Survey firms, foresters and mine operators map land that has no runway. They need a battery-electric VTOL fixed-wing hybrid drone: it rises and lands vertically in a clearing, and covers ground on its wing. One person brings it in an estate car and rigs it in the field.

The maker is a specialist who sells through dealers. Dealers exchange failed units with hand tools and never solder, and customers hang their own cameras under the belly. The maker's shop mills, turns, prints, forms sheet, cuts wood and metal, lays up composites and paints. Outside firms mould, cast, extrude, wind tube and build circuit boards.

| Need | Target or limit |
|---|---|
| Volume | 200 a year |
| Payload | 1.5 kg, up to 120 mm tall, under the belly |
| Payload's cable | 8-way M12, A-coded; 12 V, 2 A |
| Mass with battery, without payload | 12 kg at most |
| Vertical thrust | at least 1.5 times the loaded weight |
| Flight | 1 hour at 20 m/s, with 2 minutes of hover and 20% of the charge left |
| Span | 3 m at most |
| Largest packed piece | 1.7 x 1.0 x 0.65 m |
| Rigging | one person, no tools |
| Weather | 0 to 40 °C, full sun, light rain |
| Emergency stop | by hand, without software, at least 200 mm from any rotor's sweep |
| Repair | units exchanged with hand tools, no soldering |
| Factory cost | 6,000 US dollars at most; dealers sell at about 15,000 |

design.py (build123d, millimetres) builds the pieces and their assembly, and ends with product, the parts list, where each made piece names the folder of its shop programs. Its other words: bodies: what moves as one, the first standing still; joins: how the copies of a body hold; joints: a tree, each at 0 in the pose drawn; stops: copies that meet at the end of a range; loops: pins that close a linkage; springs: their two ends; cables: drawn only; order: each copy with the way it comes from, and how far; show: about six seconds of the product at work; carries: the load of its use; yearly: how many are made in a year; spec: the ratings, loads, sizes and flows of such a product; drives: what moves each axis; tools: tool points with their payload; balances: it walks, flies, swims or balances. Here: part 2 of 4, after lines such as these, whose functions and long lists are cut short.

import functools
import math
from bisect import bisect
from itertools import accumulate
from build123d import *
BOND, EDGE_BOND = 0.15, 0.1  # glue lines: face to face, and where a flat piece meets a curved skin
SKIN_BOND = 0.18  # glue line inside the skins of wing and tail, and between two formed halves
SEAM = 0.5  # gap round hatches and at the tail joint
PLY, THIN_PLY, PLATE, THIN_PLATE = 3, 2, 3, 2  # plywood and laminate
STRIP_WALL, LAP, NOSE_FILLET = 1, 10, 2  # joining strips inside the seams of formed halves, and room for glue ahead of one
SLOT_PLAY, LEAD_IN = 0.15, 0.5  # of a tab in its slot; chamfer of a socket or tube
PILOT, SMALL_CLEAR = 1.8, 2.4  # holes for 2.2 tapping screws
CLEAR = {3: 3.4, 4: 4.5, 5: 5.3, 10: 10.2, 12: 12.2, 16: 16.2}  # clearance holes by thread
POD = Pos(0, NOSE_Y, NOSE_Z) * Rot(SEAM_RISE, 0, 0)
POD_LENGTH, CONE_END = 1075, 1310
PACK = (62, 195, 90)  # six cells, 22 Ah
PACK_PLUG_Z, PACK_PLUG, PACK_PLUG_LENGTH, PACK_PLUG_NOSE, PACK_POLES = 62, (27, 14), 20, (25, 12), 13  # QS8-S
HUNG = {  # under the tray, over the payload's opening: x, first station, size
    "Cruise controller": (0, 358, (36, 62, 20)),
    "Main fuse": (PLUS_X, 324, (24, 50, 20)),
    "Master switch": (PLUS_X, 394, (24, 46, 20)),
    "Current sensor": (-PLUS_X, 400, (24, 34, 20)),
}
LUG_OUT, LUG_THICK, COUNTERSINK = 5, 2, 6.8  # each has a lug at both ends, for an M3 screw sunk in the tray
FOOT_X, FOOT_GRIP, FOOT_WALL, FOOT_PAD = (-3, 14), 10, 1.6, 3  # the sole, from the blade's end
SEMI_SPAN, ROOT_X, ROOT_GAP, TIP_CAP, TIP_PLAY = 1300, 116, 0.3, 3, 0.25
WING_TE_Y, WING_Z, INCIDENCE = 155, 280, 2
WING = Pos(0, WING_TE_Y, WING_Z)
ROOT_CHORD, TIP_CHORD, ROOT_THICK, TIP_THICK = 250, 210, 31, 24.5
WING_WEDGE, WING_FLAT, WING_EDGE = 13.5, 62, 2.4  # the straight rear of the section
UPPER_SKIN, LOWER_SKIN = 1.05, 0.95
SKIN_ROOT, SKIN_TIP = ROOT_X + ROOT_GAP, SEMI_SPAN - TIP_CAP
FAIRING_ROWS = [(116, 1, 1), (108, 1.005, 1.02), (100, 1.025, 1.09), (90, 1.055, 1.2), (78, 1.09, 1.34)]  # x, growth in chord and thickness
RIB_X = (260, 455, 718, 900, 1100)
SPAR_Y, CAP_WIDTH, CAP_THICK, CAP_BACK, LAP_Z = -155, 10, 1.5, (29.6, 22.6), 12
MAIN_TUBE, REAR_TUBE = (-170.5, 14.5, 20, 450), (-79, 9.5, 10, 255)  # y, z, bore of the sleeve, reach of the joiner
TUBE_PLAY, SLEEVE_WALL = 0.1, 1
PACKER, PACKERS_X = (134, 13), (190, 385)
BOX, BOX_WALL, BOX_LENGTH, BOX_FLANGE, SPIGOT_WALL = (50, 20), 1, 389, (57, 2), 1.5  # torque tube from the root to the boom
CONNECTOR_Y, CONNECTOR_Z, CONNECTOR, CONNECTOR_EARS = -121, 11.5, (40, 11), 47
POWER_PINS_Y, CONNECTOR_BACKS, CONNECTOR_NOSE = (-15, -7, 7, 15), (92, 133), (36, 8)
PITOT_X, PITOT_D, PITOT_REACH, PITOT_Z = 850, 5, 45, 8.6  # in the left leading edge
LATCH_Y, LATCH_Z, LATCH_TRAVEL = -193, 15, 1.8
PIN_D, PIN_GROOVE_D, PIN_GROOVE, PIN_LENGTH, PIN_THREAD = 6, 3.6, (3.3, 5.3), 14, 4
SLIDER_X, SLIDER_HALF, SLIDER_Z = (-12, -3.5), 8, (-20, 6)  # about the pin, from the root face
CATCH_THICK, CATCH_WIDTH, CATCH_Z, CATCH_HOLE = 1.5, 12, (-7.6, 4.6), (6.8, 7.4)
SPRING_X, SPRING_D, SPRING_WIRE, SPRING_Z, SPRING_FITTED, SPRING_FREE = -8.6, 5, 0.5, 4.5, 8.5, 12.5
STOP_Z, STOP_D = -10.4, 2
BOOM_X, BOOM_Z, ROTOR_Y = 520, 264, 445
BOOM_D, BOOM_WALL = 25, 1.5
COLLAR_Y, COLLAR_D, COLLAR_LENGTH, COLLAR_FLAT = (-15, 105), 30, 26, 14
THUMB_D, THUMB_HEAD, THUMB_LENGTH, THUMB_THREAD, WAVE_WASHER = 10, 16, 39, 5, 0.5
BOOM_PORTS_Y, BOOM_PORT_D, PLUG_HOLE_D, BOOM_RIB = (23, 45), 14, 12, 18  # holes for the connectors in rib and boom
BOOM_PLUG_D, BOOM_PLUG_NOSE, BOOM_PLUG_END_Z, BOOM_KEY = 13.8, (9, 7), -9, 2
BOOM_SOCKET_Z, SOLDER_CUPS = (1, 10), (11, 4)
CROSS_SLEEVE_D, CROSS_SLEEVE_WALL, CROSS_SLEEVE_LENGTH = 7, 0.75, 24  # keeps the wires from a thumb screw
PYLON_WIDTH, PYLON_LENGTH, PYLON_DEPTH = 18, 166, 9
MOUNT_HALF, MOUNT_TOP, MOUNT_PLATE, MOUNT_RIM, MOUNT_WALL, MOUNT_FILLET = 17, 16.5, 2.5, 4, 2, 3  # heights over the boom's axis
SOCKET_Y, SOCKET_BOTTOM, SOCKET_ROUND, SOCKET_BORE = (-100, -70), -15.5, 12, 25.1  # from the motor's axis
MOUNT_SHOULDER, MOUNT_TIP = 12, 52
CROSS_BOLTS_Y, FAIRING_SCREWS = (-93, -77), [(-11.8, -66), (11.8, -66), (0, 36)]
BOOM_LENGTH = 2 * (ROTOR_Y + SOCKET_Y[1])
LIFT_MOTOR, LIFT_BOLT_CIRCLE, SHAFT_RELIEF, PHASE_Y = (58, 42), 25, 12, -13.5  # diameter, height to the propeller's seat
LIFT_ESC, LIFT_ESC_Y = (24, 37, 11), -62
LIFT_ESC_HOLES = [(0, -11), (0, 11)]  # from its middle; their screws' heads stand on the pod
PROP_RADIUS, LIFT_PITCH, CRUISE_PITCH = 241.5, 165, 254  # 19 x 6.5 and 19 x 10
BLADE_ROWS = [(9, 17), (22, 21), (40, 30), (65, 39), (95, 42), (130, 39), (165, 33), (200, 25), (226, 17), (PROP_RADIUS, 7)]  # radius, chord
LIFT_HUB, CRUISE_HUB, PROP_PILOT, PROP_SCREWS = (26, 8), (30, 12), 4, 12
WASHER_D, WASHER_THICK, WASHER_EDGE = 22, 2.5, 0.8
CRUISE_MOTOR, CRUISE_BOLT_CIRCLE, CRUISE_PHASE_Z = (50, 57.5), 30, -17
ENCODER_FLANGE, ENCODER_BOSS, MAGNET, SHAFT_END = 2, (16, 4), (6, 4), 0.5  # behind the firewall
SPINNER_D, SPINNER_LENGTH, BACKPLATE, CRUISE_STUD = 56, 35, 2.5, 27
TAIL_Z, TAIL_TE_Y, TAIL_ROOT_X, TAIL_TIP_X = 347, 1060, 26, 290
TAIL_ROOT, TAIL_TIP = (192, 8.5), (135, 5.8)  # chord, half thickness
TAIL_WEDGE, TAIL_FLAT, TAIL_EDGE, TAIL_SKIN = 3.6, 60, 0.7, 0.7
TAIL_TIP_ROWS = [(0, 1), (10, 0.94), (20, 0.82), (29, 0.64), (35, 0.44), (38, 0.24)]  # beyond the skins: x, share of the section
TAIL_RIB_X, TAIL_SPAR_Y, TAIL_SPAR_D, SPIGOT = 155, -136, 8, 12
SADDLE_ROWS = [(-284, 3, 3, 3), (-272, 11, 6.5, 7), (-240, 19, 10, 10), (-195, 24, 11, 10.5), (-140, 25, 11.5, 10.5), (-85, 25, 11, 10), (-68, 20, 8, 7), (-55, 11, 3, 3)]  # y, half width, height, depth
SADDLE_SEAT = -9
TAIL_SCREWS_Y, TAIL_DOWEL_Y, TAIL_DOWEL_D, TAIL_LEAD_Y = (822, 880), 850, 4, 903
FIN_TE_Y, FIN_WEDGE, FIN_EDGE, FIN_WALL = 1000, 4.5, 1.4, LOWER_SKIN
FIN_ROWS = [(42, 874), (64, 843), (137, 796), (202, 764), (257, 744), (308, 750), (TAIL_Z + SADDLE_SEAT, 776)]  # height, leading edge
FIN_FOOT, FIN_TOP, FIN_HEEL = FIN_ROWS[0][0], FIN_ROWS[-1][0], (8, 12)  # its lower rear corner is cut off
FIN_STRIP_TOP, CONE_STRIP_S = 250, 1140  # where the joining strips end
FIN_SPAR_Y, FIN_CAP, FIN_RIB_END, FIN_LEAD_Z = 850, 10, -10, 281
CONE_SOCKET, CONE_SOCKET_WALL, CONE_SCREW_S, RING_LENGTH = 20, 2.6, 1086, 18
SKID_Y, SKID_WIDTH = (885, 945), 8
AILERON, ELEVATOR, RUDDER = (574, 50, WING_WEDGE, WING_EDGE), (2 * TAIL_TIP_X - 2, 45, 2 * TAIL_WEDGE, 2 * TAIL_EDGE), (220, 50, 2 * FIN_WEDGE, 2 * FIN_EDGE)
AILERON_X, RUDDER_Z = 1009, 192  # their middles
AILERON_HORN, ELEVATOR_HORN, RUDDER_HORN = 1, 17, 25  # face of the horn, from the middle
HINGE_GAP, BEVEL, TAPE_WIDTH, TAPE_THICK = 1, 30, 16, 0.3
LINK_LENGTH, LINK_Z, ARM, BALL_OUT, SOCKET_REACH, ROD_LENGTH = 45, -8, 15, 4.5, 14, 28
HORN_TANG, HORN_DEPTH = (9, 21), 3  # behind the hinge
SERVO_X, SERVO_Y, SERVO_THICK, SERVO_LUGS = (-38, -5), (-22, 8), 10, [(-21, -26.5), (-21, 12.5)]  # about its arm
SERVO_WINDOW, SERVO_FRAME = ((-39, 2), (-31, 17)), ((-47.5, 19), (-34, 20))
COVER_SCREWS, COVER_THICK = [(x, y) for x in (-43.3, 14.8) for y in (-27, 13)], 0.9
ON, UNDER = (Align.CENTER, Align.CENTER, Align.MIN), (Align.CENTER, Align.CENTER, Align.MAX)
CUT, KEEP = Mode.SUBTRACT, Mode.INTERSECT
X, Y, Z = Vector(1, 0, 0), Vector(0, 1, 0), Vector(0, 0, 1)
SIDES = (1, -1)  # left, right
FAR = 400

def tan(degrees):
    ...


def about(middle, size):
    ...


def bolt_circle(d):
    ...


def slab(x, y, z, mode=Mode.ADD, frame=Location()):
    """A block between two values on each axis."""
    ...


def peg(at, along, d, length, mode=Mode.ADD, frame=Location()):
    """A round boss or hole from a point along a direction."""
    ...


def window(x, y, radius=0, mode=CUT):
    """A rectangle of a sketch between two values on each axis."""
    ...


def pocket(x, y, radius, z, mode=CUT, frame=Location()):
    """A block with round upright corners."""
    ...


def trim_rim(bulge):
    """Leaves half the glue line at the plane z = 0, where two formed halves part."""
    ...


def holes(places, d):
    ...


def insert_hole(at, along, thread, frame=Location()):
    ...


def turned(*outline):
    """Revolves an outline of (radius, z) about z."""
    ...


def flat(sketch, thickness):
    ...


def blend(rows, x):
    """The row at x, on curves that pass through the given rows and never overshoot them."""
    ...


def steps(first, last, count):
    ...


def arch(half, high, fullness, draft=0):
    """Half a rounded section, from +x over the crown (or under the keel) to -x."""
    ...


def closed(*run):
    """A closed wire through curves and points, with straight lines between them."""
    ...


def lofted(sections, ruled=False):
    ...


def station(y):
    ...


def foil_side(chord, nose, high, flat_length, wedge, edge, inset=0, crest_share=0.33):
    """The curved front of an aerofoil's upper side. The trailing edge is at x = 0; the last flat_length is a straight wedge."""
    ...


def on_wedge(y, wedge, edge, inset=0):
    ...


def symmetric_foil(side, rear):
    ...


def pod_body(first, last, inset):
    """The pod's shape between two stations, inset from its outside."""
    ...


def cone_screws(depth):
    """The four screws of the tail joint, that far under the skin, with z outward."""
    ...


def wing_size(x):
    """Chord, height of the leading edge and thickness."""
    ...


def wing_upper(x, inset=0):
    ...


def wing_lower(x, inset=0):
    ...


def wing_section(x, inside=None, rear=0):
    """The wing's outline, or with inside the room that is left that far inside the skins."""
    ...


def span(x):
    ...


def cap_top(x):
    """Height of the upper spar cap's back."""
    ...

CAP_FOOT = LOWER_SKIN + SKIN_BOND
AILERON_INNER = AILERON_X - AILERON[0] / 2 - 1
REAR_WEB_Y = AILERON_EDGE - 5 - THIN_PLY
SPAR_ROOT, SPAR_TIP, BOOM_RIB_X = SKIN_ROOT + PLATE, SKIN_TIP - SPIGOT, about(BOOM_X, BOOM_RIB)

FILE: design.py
BOX_X, BOX_Y, BOX_Z = (SPAR_ROOT + BOX_FLANGE[1], BOOM_RIB_X[0]), about(CONNECTOR_Y, BOX[0]), (CAP_FOOT, CAP_FOOT + BOX[1])
WEBS = {  # y of the middle, first and last x
    "Nose web": (-190, SPAR_ROOT + 9, SPAR_TIP),
    "Box web": (CONNECTOR_Y, *BOX_X),
    "Inner middle web": (BOX_Y[1] + THIN_PLY / 2, *BOX_X),
    "Inner web": (-61, SPAR_ROOT, BOOM_RIB_X[0]),
    "Outer front web": (-118, BOOM_RIB_X[1] + SPIGOT + 4, SPAR_TIP),
    "Outer middle web": (-83, BOOM_RIB_X[1], SPAR_TIP),
    "Rear web": (REAR_WEB_Y + THIN_PLY / 2, BOOM_RIB_X[1], SPAR_TIP),
    "Edge web": (-35, SPAR_ROOT, RIB_X[2]),
}
SERVO_ARCH, ARCH_CROWN = about(AILERON_X, 98), 7  # the outer webs bridge the servo's bay
CABLE_WAY = (-147, -123)  # through the outer ribs


@functools.cache
def wing_room(x, y):
    """Floor and ceiling between the skins, less the glue lines."""
    def height(curve, behind_it):
        return curve.intersect(Axis((y, 0, 0), Y)).vertices()[0].Y if y < (curve @ 1).X else behind_it

    inset = UPPER_SKIN + SKIN_BOND
    return height(wing_lower(x, CAP_FOOT), CAP_FOOT), height(wing_upper(x, inset), on_wedge(y, WING_WEDGE, WING_EDGE, inset)[1])


def half_laps():
    """Where a rib crosses a web: x, y and the height at which their slots meet."""
    for y, first, last in WEBS.values():
        for x in RIB_X:
            passes = not BOX_Y[0] < y < BOX_Y[1] + THIN_PLY if x < BOOM_X else x < AILERON_INNER or y < REAR_WEB_Y
            if first < x < last and passes:
                yield x, y, round(sum(wing_room(x, y)) / 2, 1)


def rib_outline(x, thickness, rear=-10):
    """A rib from x outward, notched for the caps."""
    with BuildSketch() as outline:
        add(Face(wing_section(x + thickness, SKIN_BOND, rear)))
        window((-FAR, (LAP + 1 if x > SKIN_ROOT else 3) - wing_size(x)[0]), (-FAR, FAR))
        if x > SKIN_ROOT:
            window(about(SPAR_Y, CAP_WIDTH + SLOT_PLAY), (-1, CAP_FOOT + CAP_THICK))
            window(about(SPAR_Y, CAP_WIDTH + SLOT_PLAY), (cap_top(x + thickness) - CAP_THICK, FAR))
            window(about(SPAR_Y, PLY + SLOT_PLAY), (LAP_Z, FAR))
        for at, y, z in half_laps():
            if at == x:
                window(about(y, THIN_PLY + SLOT_PLAY), (z, FAR))
        for y, z, bore, reach in (MAIN_TUBE, REAR_TUBE):
            if x < reach + 10:
                holes([(y, z)], bore + 2 * SLEEVE_WALL + 0.1)
    return outline.sketch


def make_root_rib():
    with BuildSketch() as outline:
        add(rib_outline(SKIN_ROOT, PLATE))
        window(about(CONNECTOR_Y, CONNECTOR_NOSE[0] + 1.2), about(CONNECTOR_Z, CONNECTOR_NOSE[1] + 1.2), 1.6)
        holes([(LATCH_Y, LATCH_Z)], PIN_THREAD + 0.1)
        holes([(LATCH_Y - 24, LATCH_Z - 1)], 14)
    return flat(outline.sketch, PLATE)


def wing_rib(number):
    """Inboard of the boom it ends on the box, and a rear rib goes on behind."""
    x = RIB_X[number - 1]
    with BuildSketch() as outline:
        add(rib_outline(x, PLY, REAR_WEB_Y if x > AILERON_INNER else -10))
        if x < BOOM_X:
            window((BOX_Y[0], FAR), (-FAR, FAR))
        else:
            window(CABLE_WAY, (5.5, 16.5), 5)
            window((SPAR_Y - 28, SPAR_Y - 10), (7, 16), 4)
    return flat(outline.sketch, PLY)


def rear_rib(number):
    with BuildSketch() as outline:
        add(rib_outline(RIB_X[number - 1], PLY))
        window((-FAR, BOX_Y[1] + THIN_PLY), (-FAR, FAR))
    return flat(outline.sketch, PLY)


def make_rear_rib_1():
    return rear_rib(1)


def make_rear_rib_2():
    return rear_rib(2)


def make_wing_rib_1():
    return wing_rib(1)


def make_wing_rib_2():
    return wing_rib(2)


def make_wing_rib_3():
    return wing_rib(3)


def make_wing_rib_4():
    return wing_rib(4)


def make_wing_rib_5():
    return wing_rib(5)


SPIGOT_INSET = BOX_WALL + BOND


def box_section(inset):
    """The torque box's outline, that far inside it, about its middle y."""
    with BuildSketch() as section:
        with Locations((0, sum(BOX_Z) / 2)):
            RectangleRounded(BOX[0] - 2 * inset, BOX[1] - 2 * inset, max(2.5 - inset, 1))
    return section.sketch


def box_spigot(x, toward, y=0):
    """Goes into the box from a face at x."""
    face = span(x) * Pos(y, 0)
    extrude(face * box_section(SPIGOT_INSET), amount=SPIGOT - LEAD_IN, dir=X * toward)
    extrude(Pos(toward * (SPIGOT - LEAD_IN), 0, 0) * (face * box_section(SPIGOT_INSET)), amount=LEAD_IN, dir=X * toward, taper=45)


def make_torque_box():
    with BuildPart() as box:
        extrude(span(0) * box_section(0), amount=BOX_LENGTH, dir=X)
        extrude(span(0) * box_section(BOX_WALL), amount=BOX_LENGTH, dir=X, mode=CUT)
    return box.part


def make_root_spigot():  # its flange is bonded to the root rib, round the plug
    with BuildPart() as spigot:
        slab((0, BOX_FLANGE[1]), about(0, BOX_FLANGE[0]), BOX_Z)
        box_spigot(BOX_FLANGE[1], 1)
        extrude(span(0) * box_section(SPIGOT_INSET + SPIGOT_WALL), amount=FAR, dir=X, mode=CUT)
    return spigot.part


def make_boom_rib():  # the hard point over the boom, with a spigot on each face so that it serves both wings; x = 0 on the boom
    with BuildPart() as rib:
        extrude(span(-BOOM_RIB / 2) * rib_outline(BOOM_RIB_X[0], BOOM_RIB, -40), amount=BOOM_RIB, dir=X)
        slab((-FAR, FAR), (-FAR, WEBS["Nose web"][0] + 4), (-1, FAR), CUT)
        for side in SIDES:
            box_spigot(side * BOOM_RIB / 2, side, CONNECTOR_Y)
        extrude(span(0) * Pos(CONNECTOR_Y, 0) * box_section(SPIGOT_INSET + SPIGOT_WALL), amount=FAR, dir=X, both=True, mode=CUT)
        for y in BOOM_PORTS_Y:
            peg((0, y - WING_TE_Y, 0), Z, BOOM_PORT_D, 8, CUT)
            peg((0, y - WING_TE_Y, 0), Z, 8, FAR, CUT)  # lets a soldering iron reach the socket's cups
        for y in COLLAR_Y:
            insert_hole((0, y - WING_TE_Y, CAP_FOOT), Z, THUMB_THREAD)
    return rib.part


CAP_SLOPE = math.degrees(math.atan((CAP_BACK[0] - CAP_BACK[1]) / (SEMI_SPAN - ROOT_X)))
CAP_LENGTH = 1160
PITOT_LEAD_Z = 9


def make_spar_web():
    foot = CAP_FOOT + CAP_THICK
    with BuildSketch() as outline:
        Polygon((SPAR_ROOT, foot), (SPAR_TIP, foot), *((x, cap_top(x) - CAP_THICK) for x in (SPAR_TIP, SPAR_ROOT)), align=None)
        for x, width in [(x + PLY / 2, PLY) for x in RIB_X] + [(BOOM_X, BOOM_RIB)]:
            window(about(x, width + SLOT_PLAY), (0, LAP_Z))
        holes([(PITOT_X, PITOT_LEAD_Z)], 6)
        with Locations(*((x, 12.5) for x in (770, 955, 1055, 1150, 1200, 1250))):
            SlotOverall(34, 10, mode=CUT)
    return flat(outline.sketch, PLY)


def make_sleeve_packer():  # bonds the main sleeve to the spar's web
    with BuildSketch() as outline:
        Rectangle(*PACKER)
    return flat(outline.sketch, PLY)


def wing_web(name):
    """Stands between the skins along the span. Behind the spar it is pressed down on the flat lower skin, or on the box."""
    y, first, last = WEBS[name]
    rooms = [(x, *zip(*(wing_room(x, face) for face in about(y, THIN_PLY)))) for x in steps(first, last, round((last - first) / 130))]
    on_box = first < BOOM_X and BOX_Y[0] < y < BOX_Y[1]
    relief = SKIN_BOND * (name == "Outer front web")  # it beds from its middle under the crown, where the formed skin's thickness scatters most
    foot = [(x, BOX_Z[1] if on_box else LOWER_SKIN if y > SPAR_Y else max(floors)) for x, floors, _ in rooms]
    top = [(x, min(ceilings) - relief * abs(2 * x - first - last) / (last - first)) for x, _, ceilings in rooms]
    with BuildSketch() as outline:
        Polygon(*foot, *reversed(top), align=None)
        for x, at, z in half_laps():
            if at == y:
                window(about(x + PLY / 2, PLY + SLOT_PLAY), (0, z))
        if y < SPAR_Y:
            window(about(PITOT_X, PITOT_D + 1), (-10, PITOT_Z + PITOT_D / 2 + 0.5), 2.5)
        elif name.startswith("Outer"):
            window(SERVO_ARCH, (-10, round(wing_room(AILERON_X, y)[1] - ARCH_CROWN)), 4)
    return flat(outline.sketch, THIN_PLY)


def make_nose_web():
    return wing_web("Nose web")


def make_box_web():
    return wing_web("Box web")


def make_inner_middle_web():
    return wing_web("Inner middle web")


def make_inner_web():
    return wing_web("Inner web")


def make_outer_front_web():
    return wing_web("Outer front web")


def make_outer_middle_web():
    return wing_web("Outer middle web")


def make_rear_web():
    return wing_web("Rear web")


def make_edge_web():
    return wing_web("Edge web")


def make_left_wing_tip():
    with BuildPart() as tip:
        extrude(span(SKIN_TIP) * Face(wing_section(SKIN_TIP)), amount=TIP_CAP, dir=X)
        extrude(span(SKIN_TIP) * Face(wing_section(SKIN_TIP, TIP_PLAY, REAR_WEB_Y + THIN_PLY)), amount=-SPIGOT, dir=X)
        extrude(span(SEMI_SPAN - 1.2) * Face(wing_section(SKIN_TIP, 1.4, REAR_WEB_Y)), amount=-FAR, dir=X, mode=CUT)
    return tip.part


def make_right_wing_tip():
    with BuildPart() as tip:
        mirror(make_left_wing_tip(), Plane.YZ)
    return tip.part


# ---- Root fairing and latch
LATCH = Pos(ROOT_X, LATCH_Y, LATCH_Z)  # on the pin's axis, in the root face
EAR_X = ROOT_X - 4  # seat of the connector's flange


@functools.cache
def make_left_root_fairing():
    middle = Vector(-0.7 * ROOT_CHORD, 0.4 * ROOT_THICK)

    def grown(long, high):
        stretch = Matrix([[long, 0, 0, middle.X * (1 - long)], [0, high, 0, middle.Y * (1 - high)], [0, 0, 1, 0], [0, 0, 0, 1]])
        return wing_section(ROOT_X).transform_geometry(stretch)

    with BuildPart() as fairing:
        add(lofted(span(x) * grown(long, high) for x, long, high in FAIRING_ROWS))
        add(WING.inverse() * POD * pod_body(280, 600, -BOND), mode=CUT)
        with BuildSketch(span(ROOT_X - 1.6)):  # lightening
            add(Face(wing_section(ROOT_X, 0.8, -16)))
            window(about(LATCH_Y, 2 * SLIDER_HALF + 4), (-FAR, FAR))
            window(about(CONNECTOR_Y, CONNECTOR_EARS + 10), (-FAR, CONNECTOR_Z + CONNECTOR[1] / 2 + 1.5))
            for y, z, bore, _ in (MAIN_TUBE, REAR_TUBE):
                window(about(y, bore + 3.5), (-FAR, z + bore / 2 + 1.5), bore / 2)
        extrude(amount=-60, mode=CUT)
        for y, z, bore, _ in (MAIN_TUBE, REAR_TUBE):
            peg((ROOT_X, y, z), -X, bore - TUBE_PLAY + 2 * SKIN_BOND, 60, CUT)
        slab((60, ROOT_X), about(CONNECTOR_Y, CONNECTOR[0] + 0.6), about(CONNECTOR_Z, CONNECTOR[1] + 0.6), CUT)
        slab((EAR_X, ROOT_X), about(CONNECTOR_Y, CONNECTOR_EARS + 7), about(CONNECTOR_Z, CONNECTOR[1] + 0.6), CUT)
        for y in about(CONNECTOR_Y, CONNECTOR_EARS):
            peg((EAR_X, y, CONNECTOR_Z), -X, PILOT, 7, CUT)
        slab((SLIDER_X[0] - 0.2, SLIDER_X[1] + 0.2), about(0, 2 * SLIDER_HALF + 0.5), (-40, SLIDER_Z[1] + LATCH_TRAVEL + 0.5), CUT, LATCH)
        peg((SPRING_X, 0, 0), Z, SPRING_D + 0.6, SPRING_Z + SPRING_FITTED, CUT, LATCH)
        peg((0, 0, 0), -X, PIN_D + 0.8, PIN_LENGTH + 1, CUT, LATCH)
        peg((0, 0, STOP_Z), -X, STOP_D + 2 * BOND, 14, CUT, LATCH)
    return fairing.part


def make_right_root_fairing():
    with BuildPart() as fairing:
        mirror(make_left_root_fairing(), Plane.YZ)
    return fairing.part


def make_latch_slider():  # its lower end is the release button
    with BuildPart() as slider:
        slab(SLIDER_X, about(0, 2 * SLIDER_HALF), SLIDER_Z)
        fillet(slider.edges().filter_by(Axis.X).group_by(Axis.Z)[0], 3)
        with BuildSketch(Plane.YZ):
            with Locations((0, -LATCH_TRAVEL / 2)):
                SlotCenterToCenter(LATCH_TRAVEL, PIN_D + 1, rotation=90)
            with Locations((0, STOP_Z - LATCH_TRAVEL / 2)):
                Rectangle(STOP_D + 0.6, STOP_D + LATCH_TRAVEL)
        extrude(amount=-20, mode=CUT)
        slab((SLIDER_X[1] - CATCH_THICK, 0), about(0, CATCH_WIDTH + 0.2), (CATCH_Z[0] - 0.1, CATCH_Z[1] + 0.1), CUT)
        peg((SPRING_X, 0, SPRING_Z), Z, SPRING_D + 0.4, 5, CUT)
    return slider.part


def make_latch_plate():  # the top of its hole drops into the pin's groove
    with BuildSketch() as outline:
        window(about(0, CATCH_WIDTH), CATCH_Z, 1, Mode.ADD)
        with Locations((0, PIN_GROOVE_D / 2 + 0.1 - CATCH_HOLE[1] / 2)):
            SlotOverall(CATCH_HOLE[1], CATCH_HOLE[0], rotation=90, mode=CUT)
    return flat(outline.sketch, CATCH_THICK)


PIN_STUD = 9
PIN_OUTLINE = [(1.2, PIN_LENGTH + ROOT_GAP), (PIN_D / 2, PIN_LENGTH - 5), (PIN_D / 2, PIN_GROOVE[1] + ROOT_GAP), (PIN_GROOVE_D / 2, PIN_GROOVE[1] + ROOT_GAP),
               (PIN_GROOVE_D / 2, PIN_GROOVE[0] + ROOT_GAP), (PIN_D / 2, PIN_GROOVE[0] + ROOT_GAP), (PIN_D / 2, 0),
               (PIN_THREAD / 2, 0), (PIN_THREAD / 2, 0.5 - PIN_STUD), (PIN_THREAD / 2 - 0.5, -PIN_STUD)]


def make_latch_pin():  # its cone lifts the plate as the wing goes on
    with BuildPart() as pin:
        turned((0, PIN_LENGTH + ROOT_GAP), *PIN_OUTLINE, (0, -PIN_STUD))
    return pin.part


def tube(outside, bore, length, lead_in=0):
    with BuildPart() as piece:
        Cylinder(outside / 2, length, align=ON)
        if lead_in:
            chamfer(piece.edges().filter_by(GeomType.CIRCLE), lead_in)
        Cylinder(bore / 2, length, align=ON, mode=CUT)
    return piece.part


def make_latch_spring():
    return tube(SPRING_D, SPRING_D - 2 * SPRING_WIRE, SPRING_FITTED)


# ======================================================================== Booms
def boom_holes():
    """Along the boom: y, diameter, and whether it goes through both walls."""
    bolts = [(end * (ROTOR_Y + y), CLEAR[3], True) for end in SIDES for y in CROSS_BOLTS_Y]
    return bolts + [(y, CROSS_SLEEVE_D + 0.1, True) for y in COLLAR_Y] + [(y, PLUG_HOLE_D, False) for y in BOOM_PORTS_Y]


def make_boom():
    with BuildPart() as boom:
        with BuildSketch(Plane.XZ):
            Circle(BOOM_D / 2)
            Circle(BOOM_D / 2 - BOOM_WALL, mode=CUT)
        extrude(amount=BOOM_LENGTH / 2, both=True)
        for y, d, through in boom_holes():
            peg((0, y, BOOM_D), -Z, d, BOOM_D * (1 + through), CUT)
    return boom.part


def make_cross_sleeve():  # bonded through the boom, under a collar
    return tube(CROSS_SLEEVE_D, CROSS_SLEEVE_D - 2 * CROSS_SLEEVE_WALL, CROSS_SLEEVE_LENGTH)


COLLAR_EDGE, COLLAR_SEAT_D = 0.4, THUMB_D + 1


def make_boom_collar():  # axis along z; the screw's head bears on the flat at -y
    with BuildPart() as collar:
        Cylinder(COLLAR_D / 2, COLLAR_LENGTH)
        Cylinder(SOCKET_BORE / 2, COLLAR_LENGTH, mode=CUT)
        chamfer(collar.edges().filter_by(GeomType.CIRCLE), COLLAR_EDGE)
        peg((0, -COLLAR_D, 0), Y, CLEAR[THUMB_THREAD], 2 * COLLAR_D, CUT)
        peg((0, -COLLAR_FLAT, 0), -Y, COLLAR_SEAT_D, 5, CUT)
    return collar.part


THUMB_OUTLINE = [(THUMB_THREAD / 2 - 0.6, -THUMB_LENGTH), (THUMB_THREAD / 2, 0.6 - THUMB_LENGTH), (THUMB_THREAD / 2, 0), (THUMB_D / 2, 0), (THUMB_D / 2, THUMB_HEAD - 1), (THUMB_D / 2 - 1, THUMB_HEAD)]


def make_thumb_screw():
    with BuildPart() as screw:
        turned((0, -THUMB_LENGTH), *THUMB_OUTLINE, (0, THUMB_HEAD))
    return screw.part


def make_pylon():  # the saddle between wing and boom, with a seat for each collar; x = 0 on the boom
    axis = BOOM_Z - WING_Z
    with BuildPart() as pylon:
        with BuildSketch(Plane.XY.offset(-PYLON_DEPTH)):
            with Locations((0, sum(COLLAR_Y) / 2 - WING_TE_Y)):
                SlotOverall(PYLON_LENGTH, PYLON_WIDTH, rotation=90)
        extrude(amount=PYLON_DEPTH + 4)
        extrude(span(-FAR / 2) * Pos(0, -BOND) * Face(wing_section(BOOM_X - 10)), amount=FAR, dir=X, mode=CUT)
        slab((-FAR, FAR), (-40, 0), (-BOND, 10), CUT)
        peg((0, 0, axis), -Y, BOOM_D + 0.6, FAR, CUT)
        for y in COLLAR_Y:
            peg((0, y - WING_TE_Y - COLLAR_LENGTH / 2 - 0.3, axis), Y, COLLAR_D, COLLAR_LENGTH + 0.6, CUT)
            peg((0, y - WING_TE_Y, axis), Z, 6, 30, CUT)
        pocket(about(0, BOOM_PORT_D + 1), about(sum(BOOM_PORTS_Y) / 2 - WING_TE_Y, 37), 7, (axis, 5))
    return pylon.part


def mount_plan(inset=0, rear=SOCKET_Y[0]):
    """The motor pod seen from above: parallel sides and an elliptical nose."""
    with BuildSketch() as plan:
        with Locations((0, MOUNT_SHOULDER)):
            Ellipse(MOUNT_HALF - inset, MOUNT_TIP - MOUNT_SHOULDER - inset)
        window((-FAR, FAR), (-FAR, MOUNT_SHOULDER))
        window(about(0, 2 * (MOUNT_HALF - inset)), (rear, MOUNT_SHOULDER), mode=Mode.ADD)
    return plan.sketch


def mount_pocket():
    with BuildSketch() as plan:
        add(mount_plan(MOUNT_WALL, SOCKET_Y[1]))
        fillet(plan.vertices().group_by(Axis.Y)[0], 3.2)
    return plan.sketch


PHASE_SLOT = (about(0, 11.5), about(PHASE_Y, 6), 2.2)
CONTROLLER_SCREWS = [(x, LIFT_ESC_Y + LIFT_ESC[1] / 2 + y) for x, y in LIFT_ESC_HOLES]


def make_motor_mount():  # origin where the motor's axis meets the boom's; the boom comes from -y
    with BuildPart() as mount:
        extrude(Pos(0, 0, MOUNT_RIM) * mount_plan(), amount=MOUNT_TOP - MOUNT_RIM)
        slab(about(0, 2 * MOUNT_HALF), SOCKET_Y, (SOCKET_BOTTOM, MOUNT_RIM))
        fillet(mount.edges().filter_by(Axis.Y).group_by(Axis.Z)[0], SOCKET_ROUND)
        fillet([edge for edge in mount.edges().filter_by(Axis.X) if (edge.center() - (0, SOCKET_Y[1], MOUNT_RIM)).length < 0.01], MOUNT_FILLET)
        extrude(mount_pocket(), amount=MOUNT_TOP - MOUNT_PLATE, mode=CUT)
        peg((0, SOCKET_Y[0], 0), Y, SOCKET_BORE, SOCKET_Y[1] - SOCKET_Y[0], CUT)
        chamfer(mount.faces().sort_by(Axis.Y)[0].inner_wires().edges(), LEAD_IN)
        with BuildSketch():
            window(*PHASE_SLOT, Mode.ADD)
            for places, d in (([(0, y) for y in CROSS_BOLTS_Y] + CONTROLLER_SCREWS, CLEAR[3]), (bolt_circle(LIFT_BOLT_CIRCLE), CLEAR[4]),
                              (FAIRING_SCREWS, SMALL_CLEAR), ([(0, 0)], SHAFT_RELIEF)):
                with Locations(*places):
                    Circle(d / 2)
        extrude(amount=30, both=True, mode=CUT)
    return mount.part


def fairing_hull(inset):
    """The pod under the mount; a room inside it reaches past the open top and rear."""
    reach, depth, past = MOUNT_TIP - MOUNT_SHOULDER - inset, MOUNT_RIM - SOCKET_BOTTOM - inset, 0.5 * bool(inset)

    def section(y, share):
        keel = arch((MOUNT_HALF - inset) * share, -(depth + past) * share, 3.2)
        return station(y) * (Pos(0, MOUNT_RIM + past) * closed(keel))

    straight = [(y, 1) for y in steps(SOCKET_Y[1] + 0.2 - past, MOUNT_SHOULDER, 10)[:-1]]
    return lofted(section(*row) for row in straight + [(MOUNT_SHOULDER + reach * math.sin(turn), math.cos(turn)) for turn in steps(0, 1.45, 8)])


def make_pod_fairing():
    with BuildPart() as fairing:
        add(fairing_hull(0))
        with BuildPart(mode=Mode.PRIVATE) as room:
            add(fairing_hull(1))
            for x, y in FAIRING_SCREWS:
                peg((x, y, -20), Z, 5.4, 40, CUT)
        add(room.part, mode=CUT)
        with BuildSketch(Plane.YZ):  # clear of the mount's fillet
            with Locations((SOCKET_Y[1], MOUNT_RIM)):
                RegularPolygon(MOUNT_FILLET + 0.2, 4)
        extrude(amount=MOUNT_HALF + 1, both=True, mode=CUT)
        for x, y in FAIRING_SCREWS:
            peg((x, y, MOUNT_RIM - MOUNT_FILLET), Z, 5.4, MOUNT_TOP - MOUNT_PLATE - MOUNT_RIM + MOUNT_FILLET)
            peg((x, y, MOUNT_TOP), -Z, PILOT, 11, CUT)
        for y in (-52, -42, -32):  # drains and cooling air
            pocket(about(0, 12), about(y, 3), 1.4, (SOCKET_BOTTOM - 1, 0))
    return fairing.part


def make_propeller_washer():
    with BuildPart() as washer:
        Cylinder(WASHER_D / 2, WASHER_THICK, align=ON)
        chamfer(washer.edges().sort_by(Axis.Z)[-1], WASHER_EDGE)
        for x in about(0, PROP_SCREWS):
            peg((x, 0, 0), Z, CLEAR[3], WASHER_THICK, CUT)
    return washer.part


# ======================================================================== Control surfaces
# Each has its frame on the trailing edge of the servo's side: x along the hinge, y aft, z into the surface.
def surface_section(size):
    _, chord, wedge, edge = size
    front, thick = on_wedge(HINGE_GAP / 2 - chord, wedge, edge)
    return [(0, 0), (0, edge), (front, thick), (front + thick * tan(BEVEL), 0)]


HORN_SLOT = (about(0, THIN_PLATE + 0.1), (HORN_TANG[0] - HORN_TANG[1] - 1.5, 2), 1.02)


def slot_floor(size, horn):
    """Under the rear of the horn's tang, and parallel to the far face."""
    return Pos(horn - THIN_PLATE / 2, HORN_TANG[1] - size[1], HORN_DEPTH + 0.1) * Rot(-size[2], 0, 0)


def control_surface(size, horn):
    with BuildPart() as surface:
        with BuildSketch(Plane.YZ):
            Polygon(*surface_section(size), align=None)
        extrude(amount=size[0] / 2, both=True)
        pocket(*HORN_SLOT, (-10, 0), frame=slot_floor(size, horn))
    return surface.part


def make_aileron():
    return control_surface(AILERON, AILERON_HORN)


def make_elevator():
    return control_surface(ELEVATOR, ELEVATOR_HORN)


def make_rudder():
    return control_surface(RUDDER, RUDDER_HORN)


def hinge_strip(size):  # aramid tape over the gap
    with BuildSketch() as outline:
        Rectangle(size[0] - 4, TAPE_WIDTH)
    return flat(outline.sketch, TAPE_THICK)


def make_aileron_hinge():
    return hinge_strip(AILERON)


def make_elevator_hinge():
    return hinge_strip(ELEVATOR)


def make_rudder_hinge():
    return hinge_strip(RUDDER)

def make_control_horn():  # its eye lies under the hinge
    with BuildSketch() as outline:
        with Locations((0, LINK_Z)):
            Circle(3.5)
        window((HORN_TANG[0] - 1, HORN_TANG[1] + 5), (-1.5, 0), mode=Mode.ADD)
        Polygon((-1.5, LINK_Z + 3), (1, LINK_Z - 3.3), (HORN_TANG[1] + 5, -1.5), (HORN_TANG[0] - 1, 0), align=None)
        window(HORN_TANG, (0, HORN_DEPTH), mode=Mode.ADD)
        holes([(0, LINK_Z)], 2.1)
    return flat(outline.sketch, THIN_PLATE)


SERVO_FOOT = LINK_Z + ARM - SERVO_THICK / 2  # its flat side, inside the skin
LUG_TOP, POST_TOP = SERVO_FOOT + 2, 10.5


def make_servo_frame():  # bridges the window in the skin; origin on the skin's outside, under the servo's arm
    foot = LOWER_SKIN + SKIN_BOND
    with BuildPart() as frame:
        pocket(*SERVO_FRAME, 4, (foot, LUG_TOP), Mode.ADD)
        for (x, y), end in zip(SERVO_LUGS, SERVO_FRAME[1]):
            slab(about(x, 8), (end, y + math.copysign(3.5, -y)), (foot, POST_TOP))
        pocket(*SERVO_WINDOW, 3, (0, LUG_TOP))
        for x, y in COVER_SCREWS:
            peg((x, y, foot), Z, 6, 7 - foot)
        for x, y in COVER_SCREWS + SERVO_LUGS:
            peg((x, y, 0), Z, PILOT, POST_TOP, CUT)
    return frame.part


def make_servo_cover():  # its hood keeps rain off the arm
    with BuildPart() as cover:
        pocket(*SERVO_FRAME, 4, (-COVER_THICK, 0), Mode.ADD)
        for inset, mode in ((0, Mode.ADD), (COVER_THICK, CUT)):
            with BuildSketch(span(inset - 7.5)):
                with Locations((-3, 0)):
                    Ellipse(24 - inset, 13.4 - inset)
                window((-3, FAR), (-FAR, FAR))
                window((-3, SERVO_FRAME[1][1]), (inset - 13.4, 0), mode=Mode.ADD)
                window((-FAR, FAR), (0, FAR))
            extrude(amount=18 - 2 * inset, mode=mode)
        for x, y in COVER_SCREWS:
            peg((x, y, 0), -Z, SMALL_CLEAR, COVER_THICK, CUT)
    return cover.part


def servo_place(size, horn):
    return Pos(horn, -size[1] - LINK_LENGTH, 0)


# ======================================================================== Tail
ELEVATOR_FRAME = Pos(0, 0, -TAIL_EDGE) * Rot(TAIL_WEDGE, 0, 0)  # in the tail's frame
RUDDER_FRAME = Pos(FIN_EDGE, FIN_TE_Y, RUDDER_Z) * Rot(0, 0, FIN_WEDGE) * Rot(0, -90, 0)
TAIL_SKIN_EDGE = -ELEVATOR[1] - HINGE_GAP / 2
TAIL_WEB_Y = TAIL_SKIN_EDGE - 0.5 - THIN_PLY


def tail_side(x, inset=0):
    share = (x - TAIL_ROOT_X) / (TAIL_TIP_X - TAIL_ROOT_X)
    chord, high = (a + (b - a) * share for a, b in zip(TAIL_ROOT, TAIL_TIP))
    return foil_side(chord, 0, high, TAIL_FLAT, TAIL_WEDGE, TAIL_EDGE, inset)


def tail_section(x, inset=0, rear=TAIL_SKIN_EDGE):
    return symmetric_foil(tail_side(x, inset), on_wedge(rear, TAIL_WEDGE, TAIL_EDGE, inset))


def make_tail_skin_a():  # upper left and lower right
    ends = [on_wedge(TAIL_SKIN_EDGE, TAIL_WEDGE, TAIL_EDGE, inset) for inset in (0, TAIL_SKIN)]
    with BuildPart() as skin:
        add(lofted((span(x) * closed(tail_side(x), *ends, tail_side(x, TAIL_SKIN).reversed()) for x in (TAIL_ROOT_X + EDGE_BOND, TAIL_TIP_X - EDGE_BOND)), ruled=True))
        trim_rim(1)
    return skin.part


def make_tail_skin_b():  # upper right and lower left
    with BuildPart() as skin:
        mirror(make_tail_skin_a(), Plane.YZ)
    return skin.part


def tail_lap(x):
    """Where the tailplane's nose strip ends, behind the leading edge."""
    return (tail_side(x) @ 0).X + LAP


def make_tail_nose_strip():
    ends = TAIL_ROOT_X + SPIGOT + SEAM, TAIL_TIP_X - SPIGOT - SEAM
    with BuildPart() as strip:
        add(lofted((span(x) * tail_section(x, TAIL_SKIN + BOND) for x in (TAIL_ROOT_X, TAIL_TIP_X)), ruled=True))
        with BuildSketch():
            Polygon(*((x, tail_lap(x) - LAP + NOSE_FILLET) for x in ends), *((x, tail_lap(x)) for x in reversed(ends)), align=None)
        extrude(amount=20, both=True, mode=KEEP)
    return strip.part


def make_tail_rib():
    with BuildSketch() as outline:
        add(Face(tail_section(TAIL_RIB_X + PLY, TAIL_SKIN + BOND, TAIL_WEB_Y)))
        window((-FAR, tail_lap(TAIL_RIB_X + PLY) + BOND), (-FAR, FAR))
        holes([(TAIL_SPAR_Y, 0)], TAIL_SPAR_D + 0.1)
        with Locations((TAIL_SPAR_Y + 30, 0)):
            SlotOverall(36, 6, mode=CUT)
    return flat(outline.sketch, PLY)


def make_tail_web():
    half = on_wedge(TAIL_WEB_Y + THIN_PLY, TAIL_WEDGE, TAIL_EDGE, TAIL_SKIN + 0.1)[1]
    with BuildSketch() as outline:
        window((TAIL_ROOT_X + SPIGOT, TAIL_TIP_X - SPIGOT), (-half, half), mode=Mode.ADD)
    return flat(outline.sketch, THIN_PLY)


def make_tail_tip():
    def shrunk(share):
        squeeze = Matrix([[share, 0, 0, 0], [0, (1 + 2 * share) / 3, 0, 0], [0, 0, 1, 0], [0, 0, 0, 1]])
        return tail_section(TAIL_TIP_X, rear=0).transform_geometry(squeeze)

    with BuildPart() as tip:
        add(lofted(span(TAIL_TIP_X + x) * shrunk(share) for x, share in TAIL_TIP_ROWS))
        extrude(span(TAIL_TIP_X) * Face(tail_section(TAIL_TIP_X, TAIL_SKIN + SKIN_BOND, TAIL_WEB_Y + THIN_PLY)), amount=-SPIGOT, dir=X)
        with BuildSketch(span(TAIL_TIP_X + 16)):
            window((-102, -58), about(0, 5), 2, Mode.ADD)
        extrude(amount=-40, mode=CUT)
    return tip.part


def saddle_body(inset):
    def section(y):
        half, height, depth = (size - inset for size in blend(SADDLE_ROWS, y))
        return station(y) * closed(arch(half, height, 4), arch(half, -depth, 4).reversed())

    first, last = SADDLE_ROWS[0][0] + 6 * inset, SADDLE_ROWS[-1][0] - 8 * inset
    return lofted(section(first + (last - first) * (1 - math.cos(turn)) / 2) for turn in steps(0, math.pi, 20))


TAIL_SCREW_SEAT = 5  # over the tailplane's middle


def make_tail_saddle():  # the tailplane's black middle, with the elevator's servo in it
    servo = ELEVATOR_FRAME * servo_place(ELEVATOR, ELEVATOR_HORN)
    with BuildPart() as saddle:
        extrude(span(-TAIL_ROOT_X) * Face(tail_section(TAIL_ROOT_X)), amount=2 * TAIL_ROOT_X, dir=X)
        spigot = Face(tail_section(TAIL_ROOT_X + SPIGOT, TAIL_SKIN + BOND, TAIL_WEB_Y + THIN_PLY))
        extrude(span(0) * spigot, amount=TAIL_ROOT_X + SPIGOT, dir=X, both=True)
        add(saddle_body(0))
        with BuildPart(mode=Mode.PRIVATE) as room:
            add(saddle_body(1.6))
            with BuildSketch(Plane.YZ):
                with Locations((-124, 0)):
                    Ellipse(58, 5.4)
            extrude(amount=TAIL_ROOT_X + SPIGOT, both=True)
            slab((-FAR, FAR), (-FAR, 0), (-FAR, SADDLE_SEAT + 1.5), CUT)
            for y in (*TAIL_SCREWS_Y, TAIL_DOWEL_Y):
                peg((0, y - TAIL_TE_Y, -20), Z, 9 if y == TAIL_DOWEL_Y else 12, 40, CUT)
            for side in SIDES:
                slab((side * 18, side * 50), about(TAIL_SPAR_Y, TAIL_SPAR_D + 3), (-20, 20), CUT)
            for x, y in SERVO_LUGS:
                peg((x, y, LUG_TOP), Z, 7, 30, CUT, servo)
        add(room.part, mode=CUT)
        slab((-FAR, FAR), (-FAR, 0), (-FAR, SADDLE_SEAT), CUT)
        peg((-FAR / 2, TAIL_SPAR_Y, 0), X, TAIL_SPAR_D + 0.1, FAR, CUT)
        pocket((SERVO_X[0] - 0.6, 1), (SERVO_Y[0] - 0.6, SERVO_Y[1] + 0.6), 0.5, (-10, SERVO_FOOT + SERVO_THICK + 0.3), frame=servo)
        pocket(about(SERVO_LUGS[0][0], 10), SERVO_WINDOW[1], 2, (-10, LUG_TOP), frame=servo)
        pocket((-5, 8), (-13, 13), 2, (-10, 3), frame=servo)
        for x, y in SERVO_LUGS:
            peg((x, y, 0), Z, PILOT, POST_TOP, CUT, servo)
        for y in TAIL_SCREWS_Y:
            peg((0, y - TAIL_TE_Y, -20), Z, CLEAR[4], 40, CUT)
            peg((0, y - TAIL_TE_Y, TAIL_SCREW_SEAT), Z, 8.4, 20, CUT)
        peg((0, TAIL_DOWEL_Y - TAIL_TE_Y, SADDLE_SEAT), Z, TAIL_DOWEL_D + 0.3, 7, CUT)
        peg((0, TAIL_LEAD_Y - TAIL_TE_Y, SADDLE_SEAT), Z, 9, 6, CUT)
    return saddle.part


def fin_side(z, inset=0):
    chord, above = (FIN_TE_Y - blend(FIN_ROWS, level)[0] for level in (z, z + 1))
    swept = inset * (math.hypot(1, above - chord) - 1)
    return foil_side(chord - swept, 0, FIN_EDGE + 0.655 * chord * tan(FIN_WEDGE), 0.6 * chord, FIN_WEDGE, FIN_EDGE, inset, 0.27)


def fin_level(z):
    return Plane((0, FIN_TE_Y, z), x_dir=Y, z_dir=-Z)


def fin_section(z, inset, rear):
    return symmetric_foil(fin_side(z, inset), on_wedge(rear, FIN_WEDGE, FIN_EDGE, inset))


FIN_SIDE = Plane.YZ.location  # the plane in which the fin's skins part
FIN_LEVELS = [FIN_FOOT - 3 + (FIN_TOP - FIN_FOOT + 6) * share ** 1.25 for share in steps(0, 1, 20)]
FIN_INSIDE, FIN_POST_Y = FIN_WALL + SKIN_BOND, -RUDDER[1] - HINGE_GAP / 2 - 0.5 - THIN_PLY
RUDDER_GAP = about(RUDDER_Z, RUDDER[0] + 4)
HEEL = [(FIN_TE_Y - 2 * FIN_HEEL[0], FIN_FOOT - FIN_HEEL[1]), (FIN_TE_Y + FIN_HEEL[0], FIN_FOOT + 2 * FIN_HEEL[1])]  # the line that cuts the lower rear corner off
RUDDER_BAY = RUDDER_FRAME * servo_place(RUDDER, RUDDER_HORN)


def fin_outside(run_out=0):
    """The left half of fin and tail cone; the lower fin is the third foot."""
    edge = on_wedge(run_out, FIN_WEDGE, FIN_EDGE)
    blade = lofted(fin_level(z) * closed(fin_side(z), edge, (run_out, 0)) for z in FIN_LEVELS)
    return blade.fuse((POD * pod_body(POD_LENGTH + SEAM - run_out, CONE_END, 0)).split(Plane.YZ))


def fin_cuts(side):
    """What is routed out of a fin skin: y, z, corner radius."""
    cuts = [((FIN_TE_Y - RUDDER[1] - HINGE_GAP / 2, FIN_TE_Y + 10), RUDDER_GAP, 2.5)]
    if side > 0:
        low, high = ((RUDDER_BAY * Pos(*corner)).position for corner in zip(*SERVO_WINDOW))
        cuts.append(((low.Y, high.Y), (low.Z, high.Z), 3))
    return cuts


def fin_holes(side):
    """Places of a fin skin's screw holes, with z outward, and their diameters."""
    cone = [(POD * place, CLEAR[3]) for place in cone_screws(0) if place.position.X * side > 0]
    return cone + [(RUDDER_BAY * Pos(x, y, 0) * Rot(180, 0, 0), 3) for x, y in COVER_SCREWS if side > 0]


@functools.cache
def fin_shell():
    with BuildPart() as shell:
        add(fin_outside())
        add(lofted(fin_level(z) * fin_section(z, FIN_WALL, 0.5) for z in FIN_LEVELS), mode=CUT)
        add(POD * pod_body(POD_LENGTH - 1, CONE_END - 1, FIN_WALL), mode=CUT)
        slab((-FAR, FAR), (0, 2 * FIN_TE_Y), (FIN_FOOT, FIN_TOP - EDGE_BOND), KEEP)
    return FIN_SIDE.inverse() * shell.part


def fin_skin(side):
    with BuildPart() as skin:
        add(fin_shell() if side > 0 else fin_shell().mirror(Plane.XY))
        trim_rim(side)
        for y, z, radius in fin_cuts(side):
            pocket(y, z, radius, (-50, 50))
        with BuildSketch():
            Polygon(HEEL[0], (HEEL[1][0], HEEL[0][1]), HEEL[1], align=None)
        extrude(amount=10, both=True, mode=CUT)
        for place, d in fin_holes(side):
            peg((0, 0, 2), -Z, d, 5, CUT, FIN_SIDE.inverse() * place)
    return skin.part


def make_left_fin_skin():
    return fin_skin(1)


def make_right_fin_skin():
    return fin_skin(-1)


def make_fin_nose_strip():  # joins the skins along the lower fin's leading edge
    front, rear = ([(blend(FIN_ROWS, z)[0] + FIN_INSIDE + back, z) for z in steps(FIN_FOOT + PLY + SEAM, FIN_STRIP_TOP, 20)] for back in (NOSE_FILLET, LAP + NOSE_FILLET))
    with BuildPart() as strip:
        add(lofted(fin_level(z) * fin_section(z, FIN_INSIDE, FIN_RIB_END) for z in FIN_LEVELS))
        with BuildSketch(Plane.YZ):
            with BuildLine():
                Spline(*front)
                Spline(*rear)
                for end in (0, -1):
                    Line(front[end], rear[end])
            make_face()
        extrude(amount=20, both=True, mode=KEEP)
    return strip.part


def make_cone_collar():  # slides onto the tail ring's spigot; two tongues back the cone's seams as far as the fin
    with BuildPart() as collar:
        add(pod_body(POD_LENGTH + SEAM, CONE_STRIP_S, FIN_INSIDE))
        add(pod_body(POD_LENGTH - 1, CONE_STRIP_S + 2, CONE_SOCKET_WALL), mode=CUT)
        for side in SIDES:
            slab((side * LAP, side * FAR), (POD_LENGTH + CONE_SOCKET, CONE_END), (-FAR, FAR), CUT)
        for place in cone_screws(0):
            peg((0, 0, 0), -Z, CLEAR[3], 5, CUT, place)
    return collar.part


def make_fin_cap():  # the tailplane's seat
    with BuildPart() as cap:
        add(lofted(fin_level(z) * fin_section(z, FIN_INSIDE, FIN_RIB_END) for z in steps(FIN_TOP - FIN_CAP, FIN_TOP, 2)))
        slab((-FAR, FAR), (0, FIN_ROWS[-1][1] + 10), (0, FAR), CUT)
        for first, last, width in ((794, 814, 9), (830, 843, 15), (858, 872, 14), (888, 940, 6.5)):
            pocket(about(0, width), (first, last), 3, (0, FIN_TOP - 1.5))
        for y in TAIL_SCREWS_Y:
            insert_hole((0, y, FIN_TOP), -Z, 4)
        peg((0, TAIL_DOWEL_Y, FIN_TOP), -Z, TAIL_DOWEL_D + 2 * BOND, 6, CUT)
        peg((0, TAIL_LEAD_Y, FIN_TOP), -Z, 9, FIN_CAP, CUT)
    return cap.part


def fin_half(y, z):
    """Half the room between the skins."""
    side = fin_side(z, FIN_INSIDE)
    if y - FIN_TE_Y > (side @ 1).X:
        return on_wedge(y - FIN_TE_Y, FIN_WEDGE, FIN_EDGE, FIN_INSIDE)[1]
    return side.intersect(Axis((y - FIN_TE_Y, 0, 0), Y)).vertices()[0].Y


def make_fin_spar():
    edge = [(min(fin_half(y, z) for y in about(FIN_SPAR_Y, PLY)), z) for z in steps(FIN_FOOT + 40, FIN_TOP - FIN_CAP, 14)]
    with BuildSketch() as outline:
        Polygon(*edge, *((-x, z) for x, z in reversed(edge)), align=None)
        holes([(0, z) for z in steps(FIN_LEAD_Z - 140, FIN_LEAD_Z, 4)], 13)
    return flat(outline.sketch, PLY)


def make_fin_post():  # carries the rudder's hinge
    half = on_wedge(FIN_POST_Y + THIN_PLY, FIN_WEDGE, FIN_EDGE, FIN_WALL + 0.05)[1]
    with BuildSketch() as outline:
        window((-half, half), (FIN_FOOT + PLY, FIN_TOP - FIN_CAP), mode=Mode.ADD)
    return flat(outline.sketch, THIN_PLY)


def make_fin_foot():
    with BuildSketch() as outline:
        add(Face(fin_section(FIN_FOOT, FIN_INSIDE, FIN_RIB_END)))
        window((-FAR, FIN_ROWS[0][1] + 4 - FIN_TE_Y), (-FAR, FAR))
    return flat(outline.sketch, PLY)


def make_fin_wedge():  # closes the fin over and under the rudder
    edge = [on_wedge(y, FIN_WEDGE, FIN_EDGE, FIN_INSIDE) for y in (FIN_POST_Y + THIN_PLY, FIN_RIB_END)]
    with BuildSketch() as outline:
        Polygon(*edge, *((y, -half) for y, half in reversed(edge)), align=None)
    return flat(outline.sketch, PLY)


def make_skid():
    with BuildSketch() as outline:
        SlotOverall(SKID_Y[1] - SKID_Y[0], SKID_WIDTH, rotation=90)
    return flat(outline.sketch, FOOT_PAD)


# ======================================================================== Bought units
def motor_base(height, bolt_circle_d):
    with BuildPart() as base:
        turned((7.5, 0), (19, 0), (21, 2), (21, 7), (9, 7), (9, height - 9), (7.5, height - 9))
        for x, y in bolt_circle(bolt_circle_d):
            peg((x, y, 0), Z, 4, 7, CUT)
    return base.part


def motor_stator(d, height):
    with BuildPart() as stator:
        with BuildSketch(Plane.XY.offset(10)):
            Circle(d / 2 - 4)
            Circle(9, mode=CUT)
            with PolarLocations(d / 2 - 6, 12):
                Rectangle(10, 1.6, mode=CUT)
        extrude(amount=height - 20)
    return stator.part


def motor_bell(d, height, stud_d, stud):
    """The turning can with its magnets, vented cap, shaft and propeller seat."""
    with BuildPart() as bell:
        turned((0, SHAFT_END), (3, SHAFT_END), (3, height - 8), (d / 2 - 3.5, height - 8), (d / 2 - 3.5, 7.5), (d / 2 - 0.5, 7.5), (d / 2, 8), (d / 2, height - 8),
               (d / 2 - 2.5, height - 5), (13, height - 3), (12, height), (stud_d / 2, height), (stud_d / 2, height + stud), (0, height + stud))
        with PolarLocations(d / 2 - 9.5, 6):
            with Locations((0, 0, height - 9)):
                Cylinder(4.5, 9, align=ON, mode=CUT)
    return bell.part


def make_lift_motor_bell():
    with BuildPart() as bell:
        add(motor_bell(*LIFT_MOTOR, PROP_PILOT, LIFT_HUB[1] - 1))
        for x in about(0, PROP_SCREWS):
            peg((x, 0, LIFT_MOTOR[1]), -Z, 3, 7, CUT)
    return bell.part


def make_cruise_motor_bell():
    with BuildPart() as bell:
        add(motor_bell(*CRUISE_MOTOR, 8, CRUISE_STUD))
        peg((0, 0, CRUISE_MOTOR[1] + CRUISE_STUD), -Z, 4, 10, CUT)
    return bell.part


def make_cruise_encoder():  # its cross is clamped under the motor's screws, and reads the magnet on the shaft's end
    with BuildPart() as encoder:
        with BuildSketch():
            Circle(ENCODER_BOSS[0] / 2 + 2)
            for angle in (45, -45):
                SlotCenterToCenter(CRUISE_BOLT_CIRCLE, 9, rotation=angle)
            holes(bolt_circle(CRUISE_BOLT_CIRCLE), CLEAR[4])
        extrude(amount=ENCODER_FLANGE)
        peg((0, 0, ENCODER_FLANGE), Z, *ENCODER_BOSS)
    return encoder.part


def propeller(pitch, hub, bore):
    """Two blades along x; seen from +z it turns anticlockwise."""
    back, face = [(0.42, 0), (0.32, 0.5), (0.05, 0.75), (-0.3, 0.45), (-0.58, 0)], [(-0.58, -0.12), (-0.2, -0.12), (0.28, -0.25), (0.42, 0)]  # shares of chord and thickness

    def section(radius):
        chord, thick = blend(BLADE_ROWS, radius)[0], max(6.5 - radius / 32, 1.6)
        angle = math.degrees(math.atan(pitch / (2 * math.pi * radius))) * min(radius / 62, 1) ** 2.2
        sides = (Edge.make_spline([Vector(u * chord, v * thick) for u, v in side], parameters=list(range(len(side)))) for side in (back, face))
        return span(radius) * (Pos(0, hub[1] / 2 - 1) * Rot(0, 0, angle) * closed(*sides))

    blade = lofted(section(radius) for radius in steps(BLADE_ROWS[0][0], PROP_RADIUS, 14))
    with BuildPart() as prop:
        Cylinder(hub[0] / 2, hub[1], align=ON)
        add([blade, Rot(0, 0, 180) * blade])
        Cylinder(bore / 2, hub[1], align=ON, mode=CUT)
    return prop.part


@functools.cache
def make_anticlockwise_propeller():
    with BuildPart() as prop:
        add(propeller(LIFT_PITCH, LIFT_HUB, PROP_PILOT + 0.05))
        for x in about(0, PROP_SCREWS):
            peg((x, 0, 0), Z, 3.2, LIFT_HUB[1], CUT)
    return prop.part


def make_clockwise_propeller():
    with BuildPart() as prop:
        mirror(make_anticlockwise_propeller(), Plane.XZ)
    return prop.part


SPINNER_SEAT = SPINNER_LENGTH - 7  # of its screw


def make_spinner():
    with BuildPart() as spinner:
        for inset, mode in ((0, Mode.ADD), (1.2, CUT)):
            with BuildSketch(Plane.XZ):
                Ellipse(SPINNER_D / 2 - inset, SPINNER_LENGTH - inset)
                window((0, FAR), (0, CRUISE_STUD - BACKPLATE if inset else FAR), mode=KEEP)
            revolve(axis=Axis.Z, mode=mode)
        slab((-FAR, FAR), about(0, 29), (0, CRUISE_HUB[1] + 2), CUT)
        peg((0, 0, 0), Z, CLEAR[4], FAR, CUT)
        peg((0, 0, SPINNER_SEAT), Z, 8, FAR, CUT)
    return spinner.part


def make_servo_case():  # origin on the output's axis, in the outer face of its arm
    with BuildPart() as case:
        slab(SERVO_X, SERVO_Y, about(0, SERVO_THICK))
        chamfer(case.edges().filter_by(Axis.X), 0.8)
        for x, y in SERVO_LUGS:
            pocket(about(x, 8), (0, y + math.copysign(3, y)), 2, (-SERVO_THICK / 2, 2 - SERVO_THICK / 2), Mode.ADD)
            peg((x, y, -SERVO_THICK / 2), Z, SMALL_CLEAR, 2, CUT)
        peg((SERVO_X[1], 0, 0), -X, 5.06, 8, CUT)
    return case.part


def make_servo_arm():
    with BuildPart() as arm:
        with BuildSketch(Plane.YZ):
            Circle(4)
            with Locations((0, -ARM / 2)):
                SlotCenterToCenter(ARM, 5.4, rotation=90)
            holes([(0, -ARM)], 2.1)
        extrude(amount=-THIN_PLATE)
        peg((0, 0, 0), -X, 5, 12.9)
    return arm.part


def make_link_ball():
    with BuildPart() as ball:
        turned((0, -5), (1, -5), (1, 0), (2, 0), (2, 1.4), (1.2, 1.8), (1.2, BALL_OUT), (0, BALL_OUT))
        with Locations((0, 0, BALL_OUT)):
            Sphere(2.4)
    return ball.part


def make_link_socket():
    with BuildPart() as socket:
        Cylinder(3.5, 3.4)
        peg((2, 0, 0), X, 3.8, SOCKET_REACH - 2)
        Sphere(2.43, mode=CUT)
        peg((5, 0, 0), X, 2, SOCKET_REACH, CUT)
    return socket.part


def unit(size, radius=2, tapped=()):
    """A cased unit on z = 0, from y = 0 aft, with a row of sockets in each end."""
    width, length, height = size
    with BuildPart() as case:
        pocket(about(0, width), (0, length), radius, (0, height), Mode.ADD)
        chamfer(case.edges().group_by(Axis.Z)[-1], radius / 2)
        with Locations((0, 0, 0.3 * height), (0, length, 0.3 * height)):
            with GridLocations(0.26 * width, 0, 3, 1):
                Box(0.2 * width, 0.8, 0.25 * height, mode=CUT)
        for x, y in tapped:
            peg((x, length / 2 + y, 0), Z, 3, 6, CUT)
    return case.part


def hung_unit(name):
    """A cased unit with a fixing lug at each end."""
    size = HUNG[name][2]
    with BuildPart() as case:
        add(unit(size))
        with BuildSketch():
            with Locations((0, size[1] / 2)):
                SlotCenterToCenter(size[1] + 2 * LUG_OUT, 9, rotation=90)
            holes([(0, -LUG_OUT), (0, size[1] + LUG_OUT)], CLEAR[3])
        extrude(amount=LUG_THICK)
    return case.part


def make_battery_pack():
    with BuildPart() as pack:
        slab(about(0, PACK[0]), (0, PACK[1]), (0, PACK[2]))
        fillet(pack.edges().filter_by(Axis.Y), 4)
        slab(about(0, PACK_PLUG_NOSE[0]), (0, 10.5), about(PACK_PLUG_Z, PACK_PLUG_NOSE[1]), CUT)
    return pack.part


def plug(size, nose, length, nose_length):
    """A keyed plug: its nose points to +y from y = 0."""
    with BuildPart() as body:
        slab(about(0, size[0]), (-length, 0), about(0, size[1]))
        slab(about(0, nose[0]), (0, nose_length), about(0, nose[1]))
        chamfer(body.edges().filter_by(Axis.Y).group_by(Axis.Y)[-1].group_by(Axis.X)[0], nose[1] / 4)
    return body.part


def socket(size, mouth, length, ears=0):
    """A panel socket: its mouth is at y = 0 and opens to -y."""
    with BuildPart() as body:
        slab(about(0, size[0]), (0, length), about(0, size[1]))
        if ears:
            slab(about(0, ears + 6), (2, 4), about(0, size[1]))
            for x in about(0, ears):
                peg((x, 2, 0), Y, SMALL_CLEAR, 2, CUT)
        slab(about(0, mouth[0] + 0.2), (0, 7), about(0, mouth[1] + 0.2), CUT)
    return body.part


def keyed(d, z, length, mode):
    """A round nose or mouth with a flat toward +x. The flats face outboard, so that a boom seats under its own wing only."""
    with BuildSketch(Plane.XY.offset(z)) as section:
        Circle(d / 2)
        window((d / 2 - BOOM_KEY, FAR), (-FAR, FAR))
    extrude(section.sketch, amount=length, mode=mode)


def make_boom_socket():
    with BuildPart() as body:
        peg((0, 0, BOOM_SOCKET_Z[0]), Z, BOOM_PLUG_D, BOOM_SOCKET_Z[1] - BOOM_SOCKET_Z[0])
        peg((0, 0, BOOM_SOCKET_Z[1]), Z, *SOLDER_CUPS)
        keyed(BOOM_PLUG_NOSE[0] + 0.4, BOOM_SOCKET_Z[0], BOOM_PLUG_NOSE[1] + 1, CUT)
    return body.part


def make_boom_plug():  # its shoulder stops on the boom; its wires leave its end, and go through the hole ahead of it
    face, shoulder = BOOM_SOCKET_Z[0] - 0.3, BOOM_Z + BOOM_D / 2 - WING_Z
    with BuildPart() as body:
        peg((0, 0, shoulder), Z, BOOM_PLUG_D, face - shoulder)
        peg((0, 0, shoulder), -Z, PLUG_HOLE_D - 0.2, shoulder - BOOM_PLUG_END_Z)
        keyed(BOOM_PLUG_NOSE[0], face, BOOM_PLUG_NOSE[1], Mode.ADD)
        chamfer(body.edges().group_by(Axis.Z)[-1] + body.edges().group_by(Axis.Z)[0], 0.8)
    return body.part
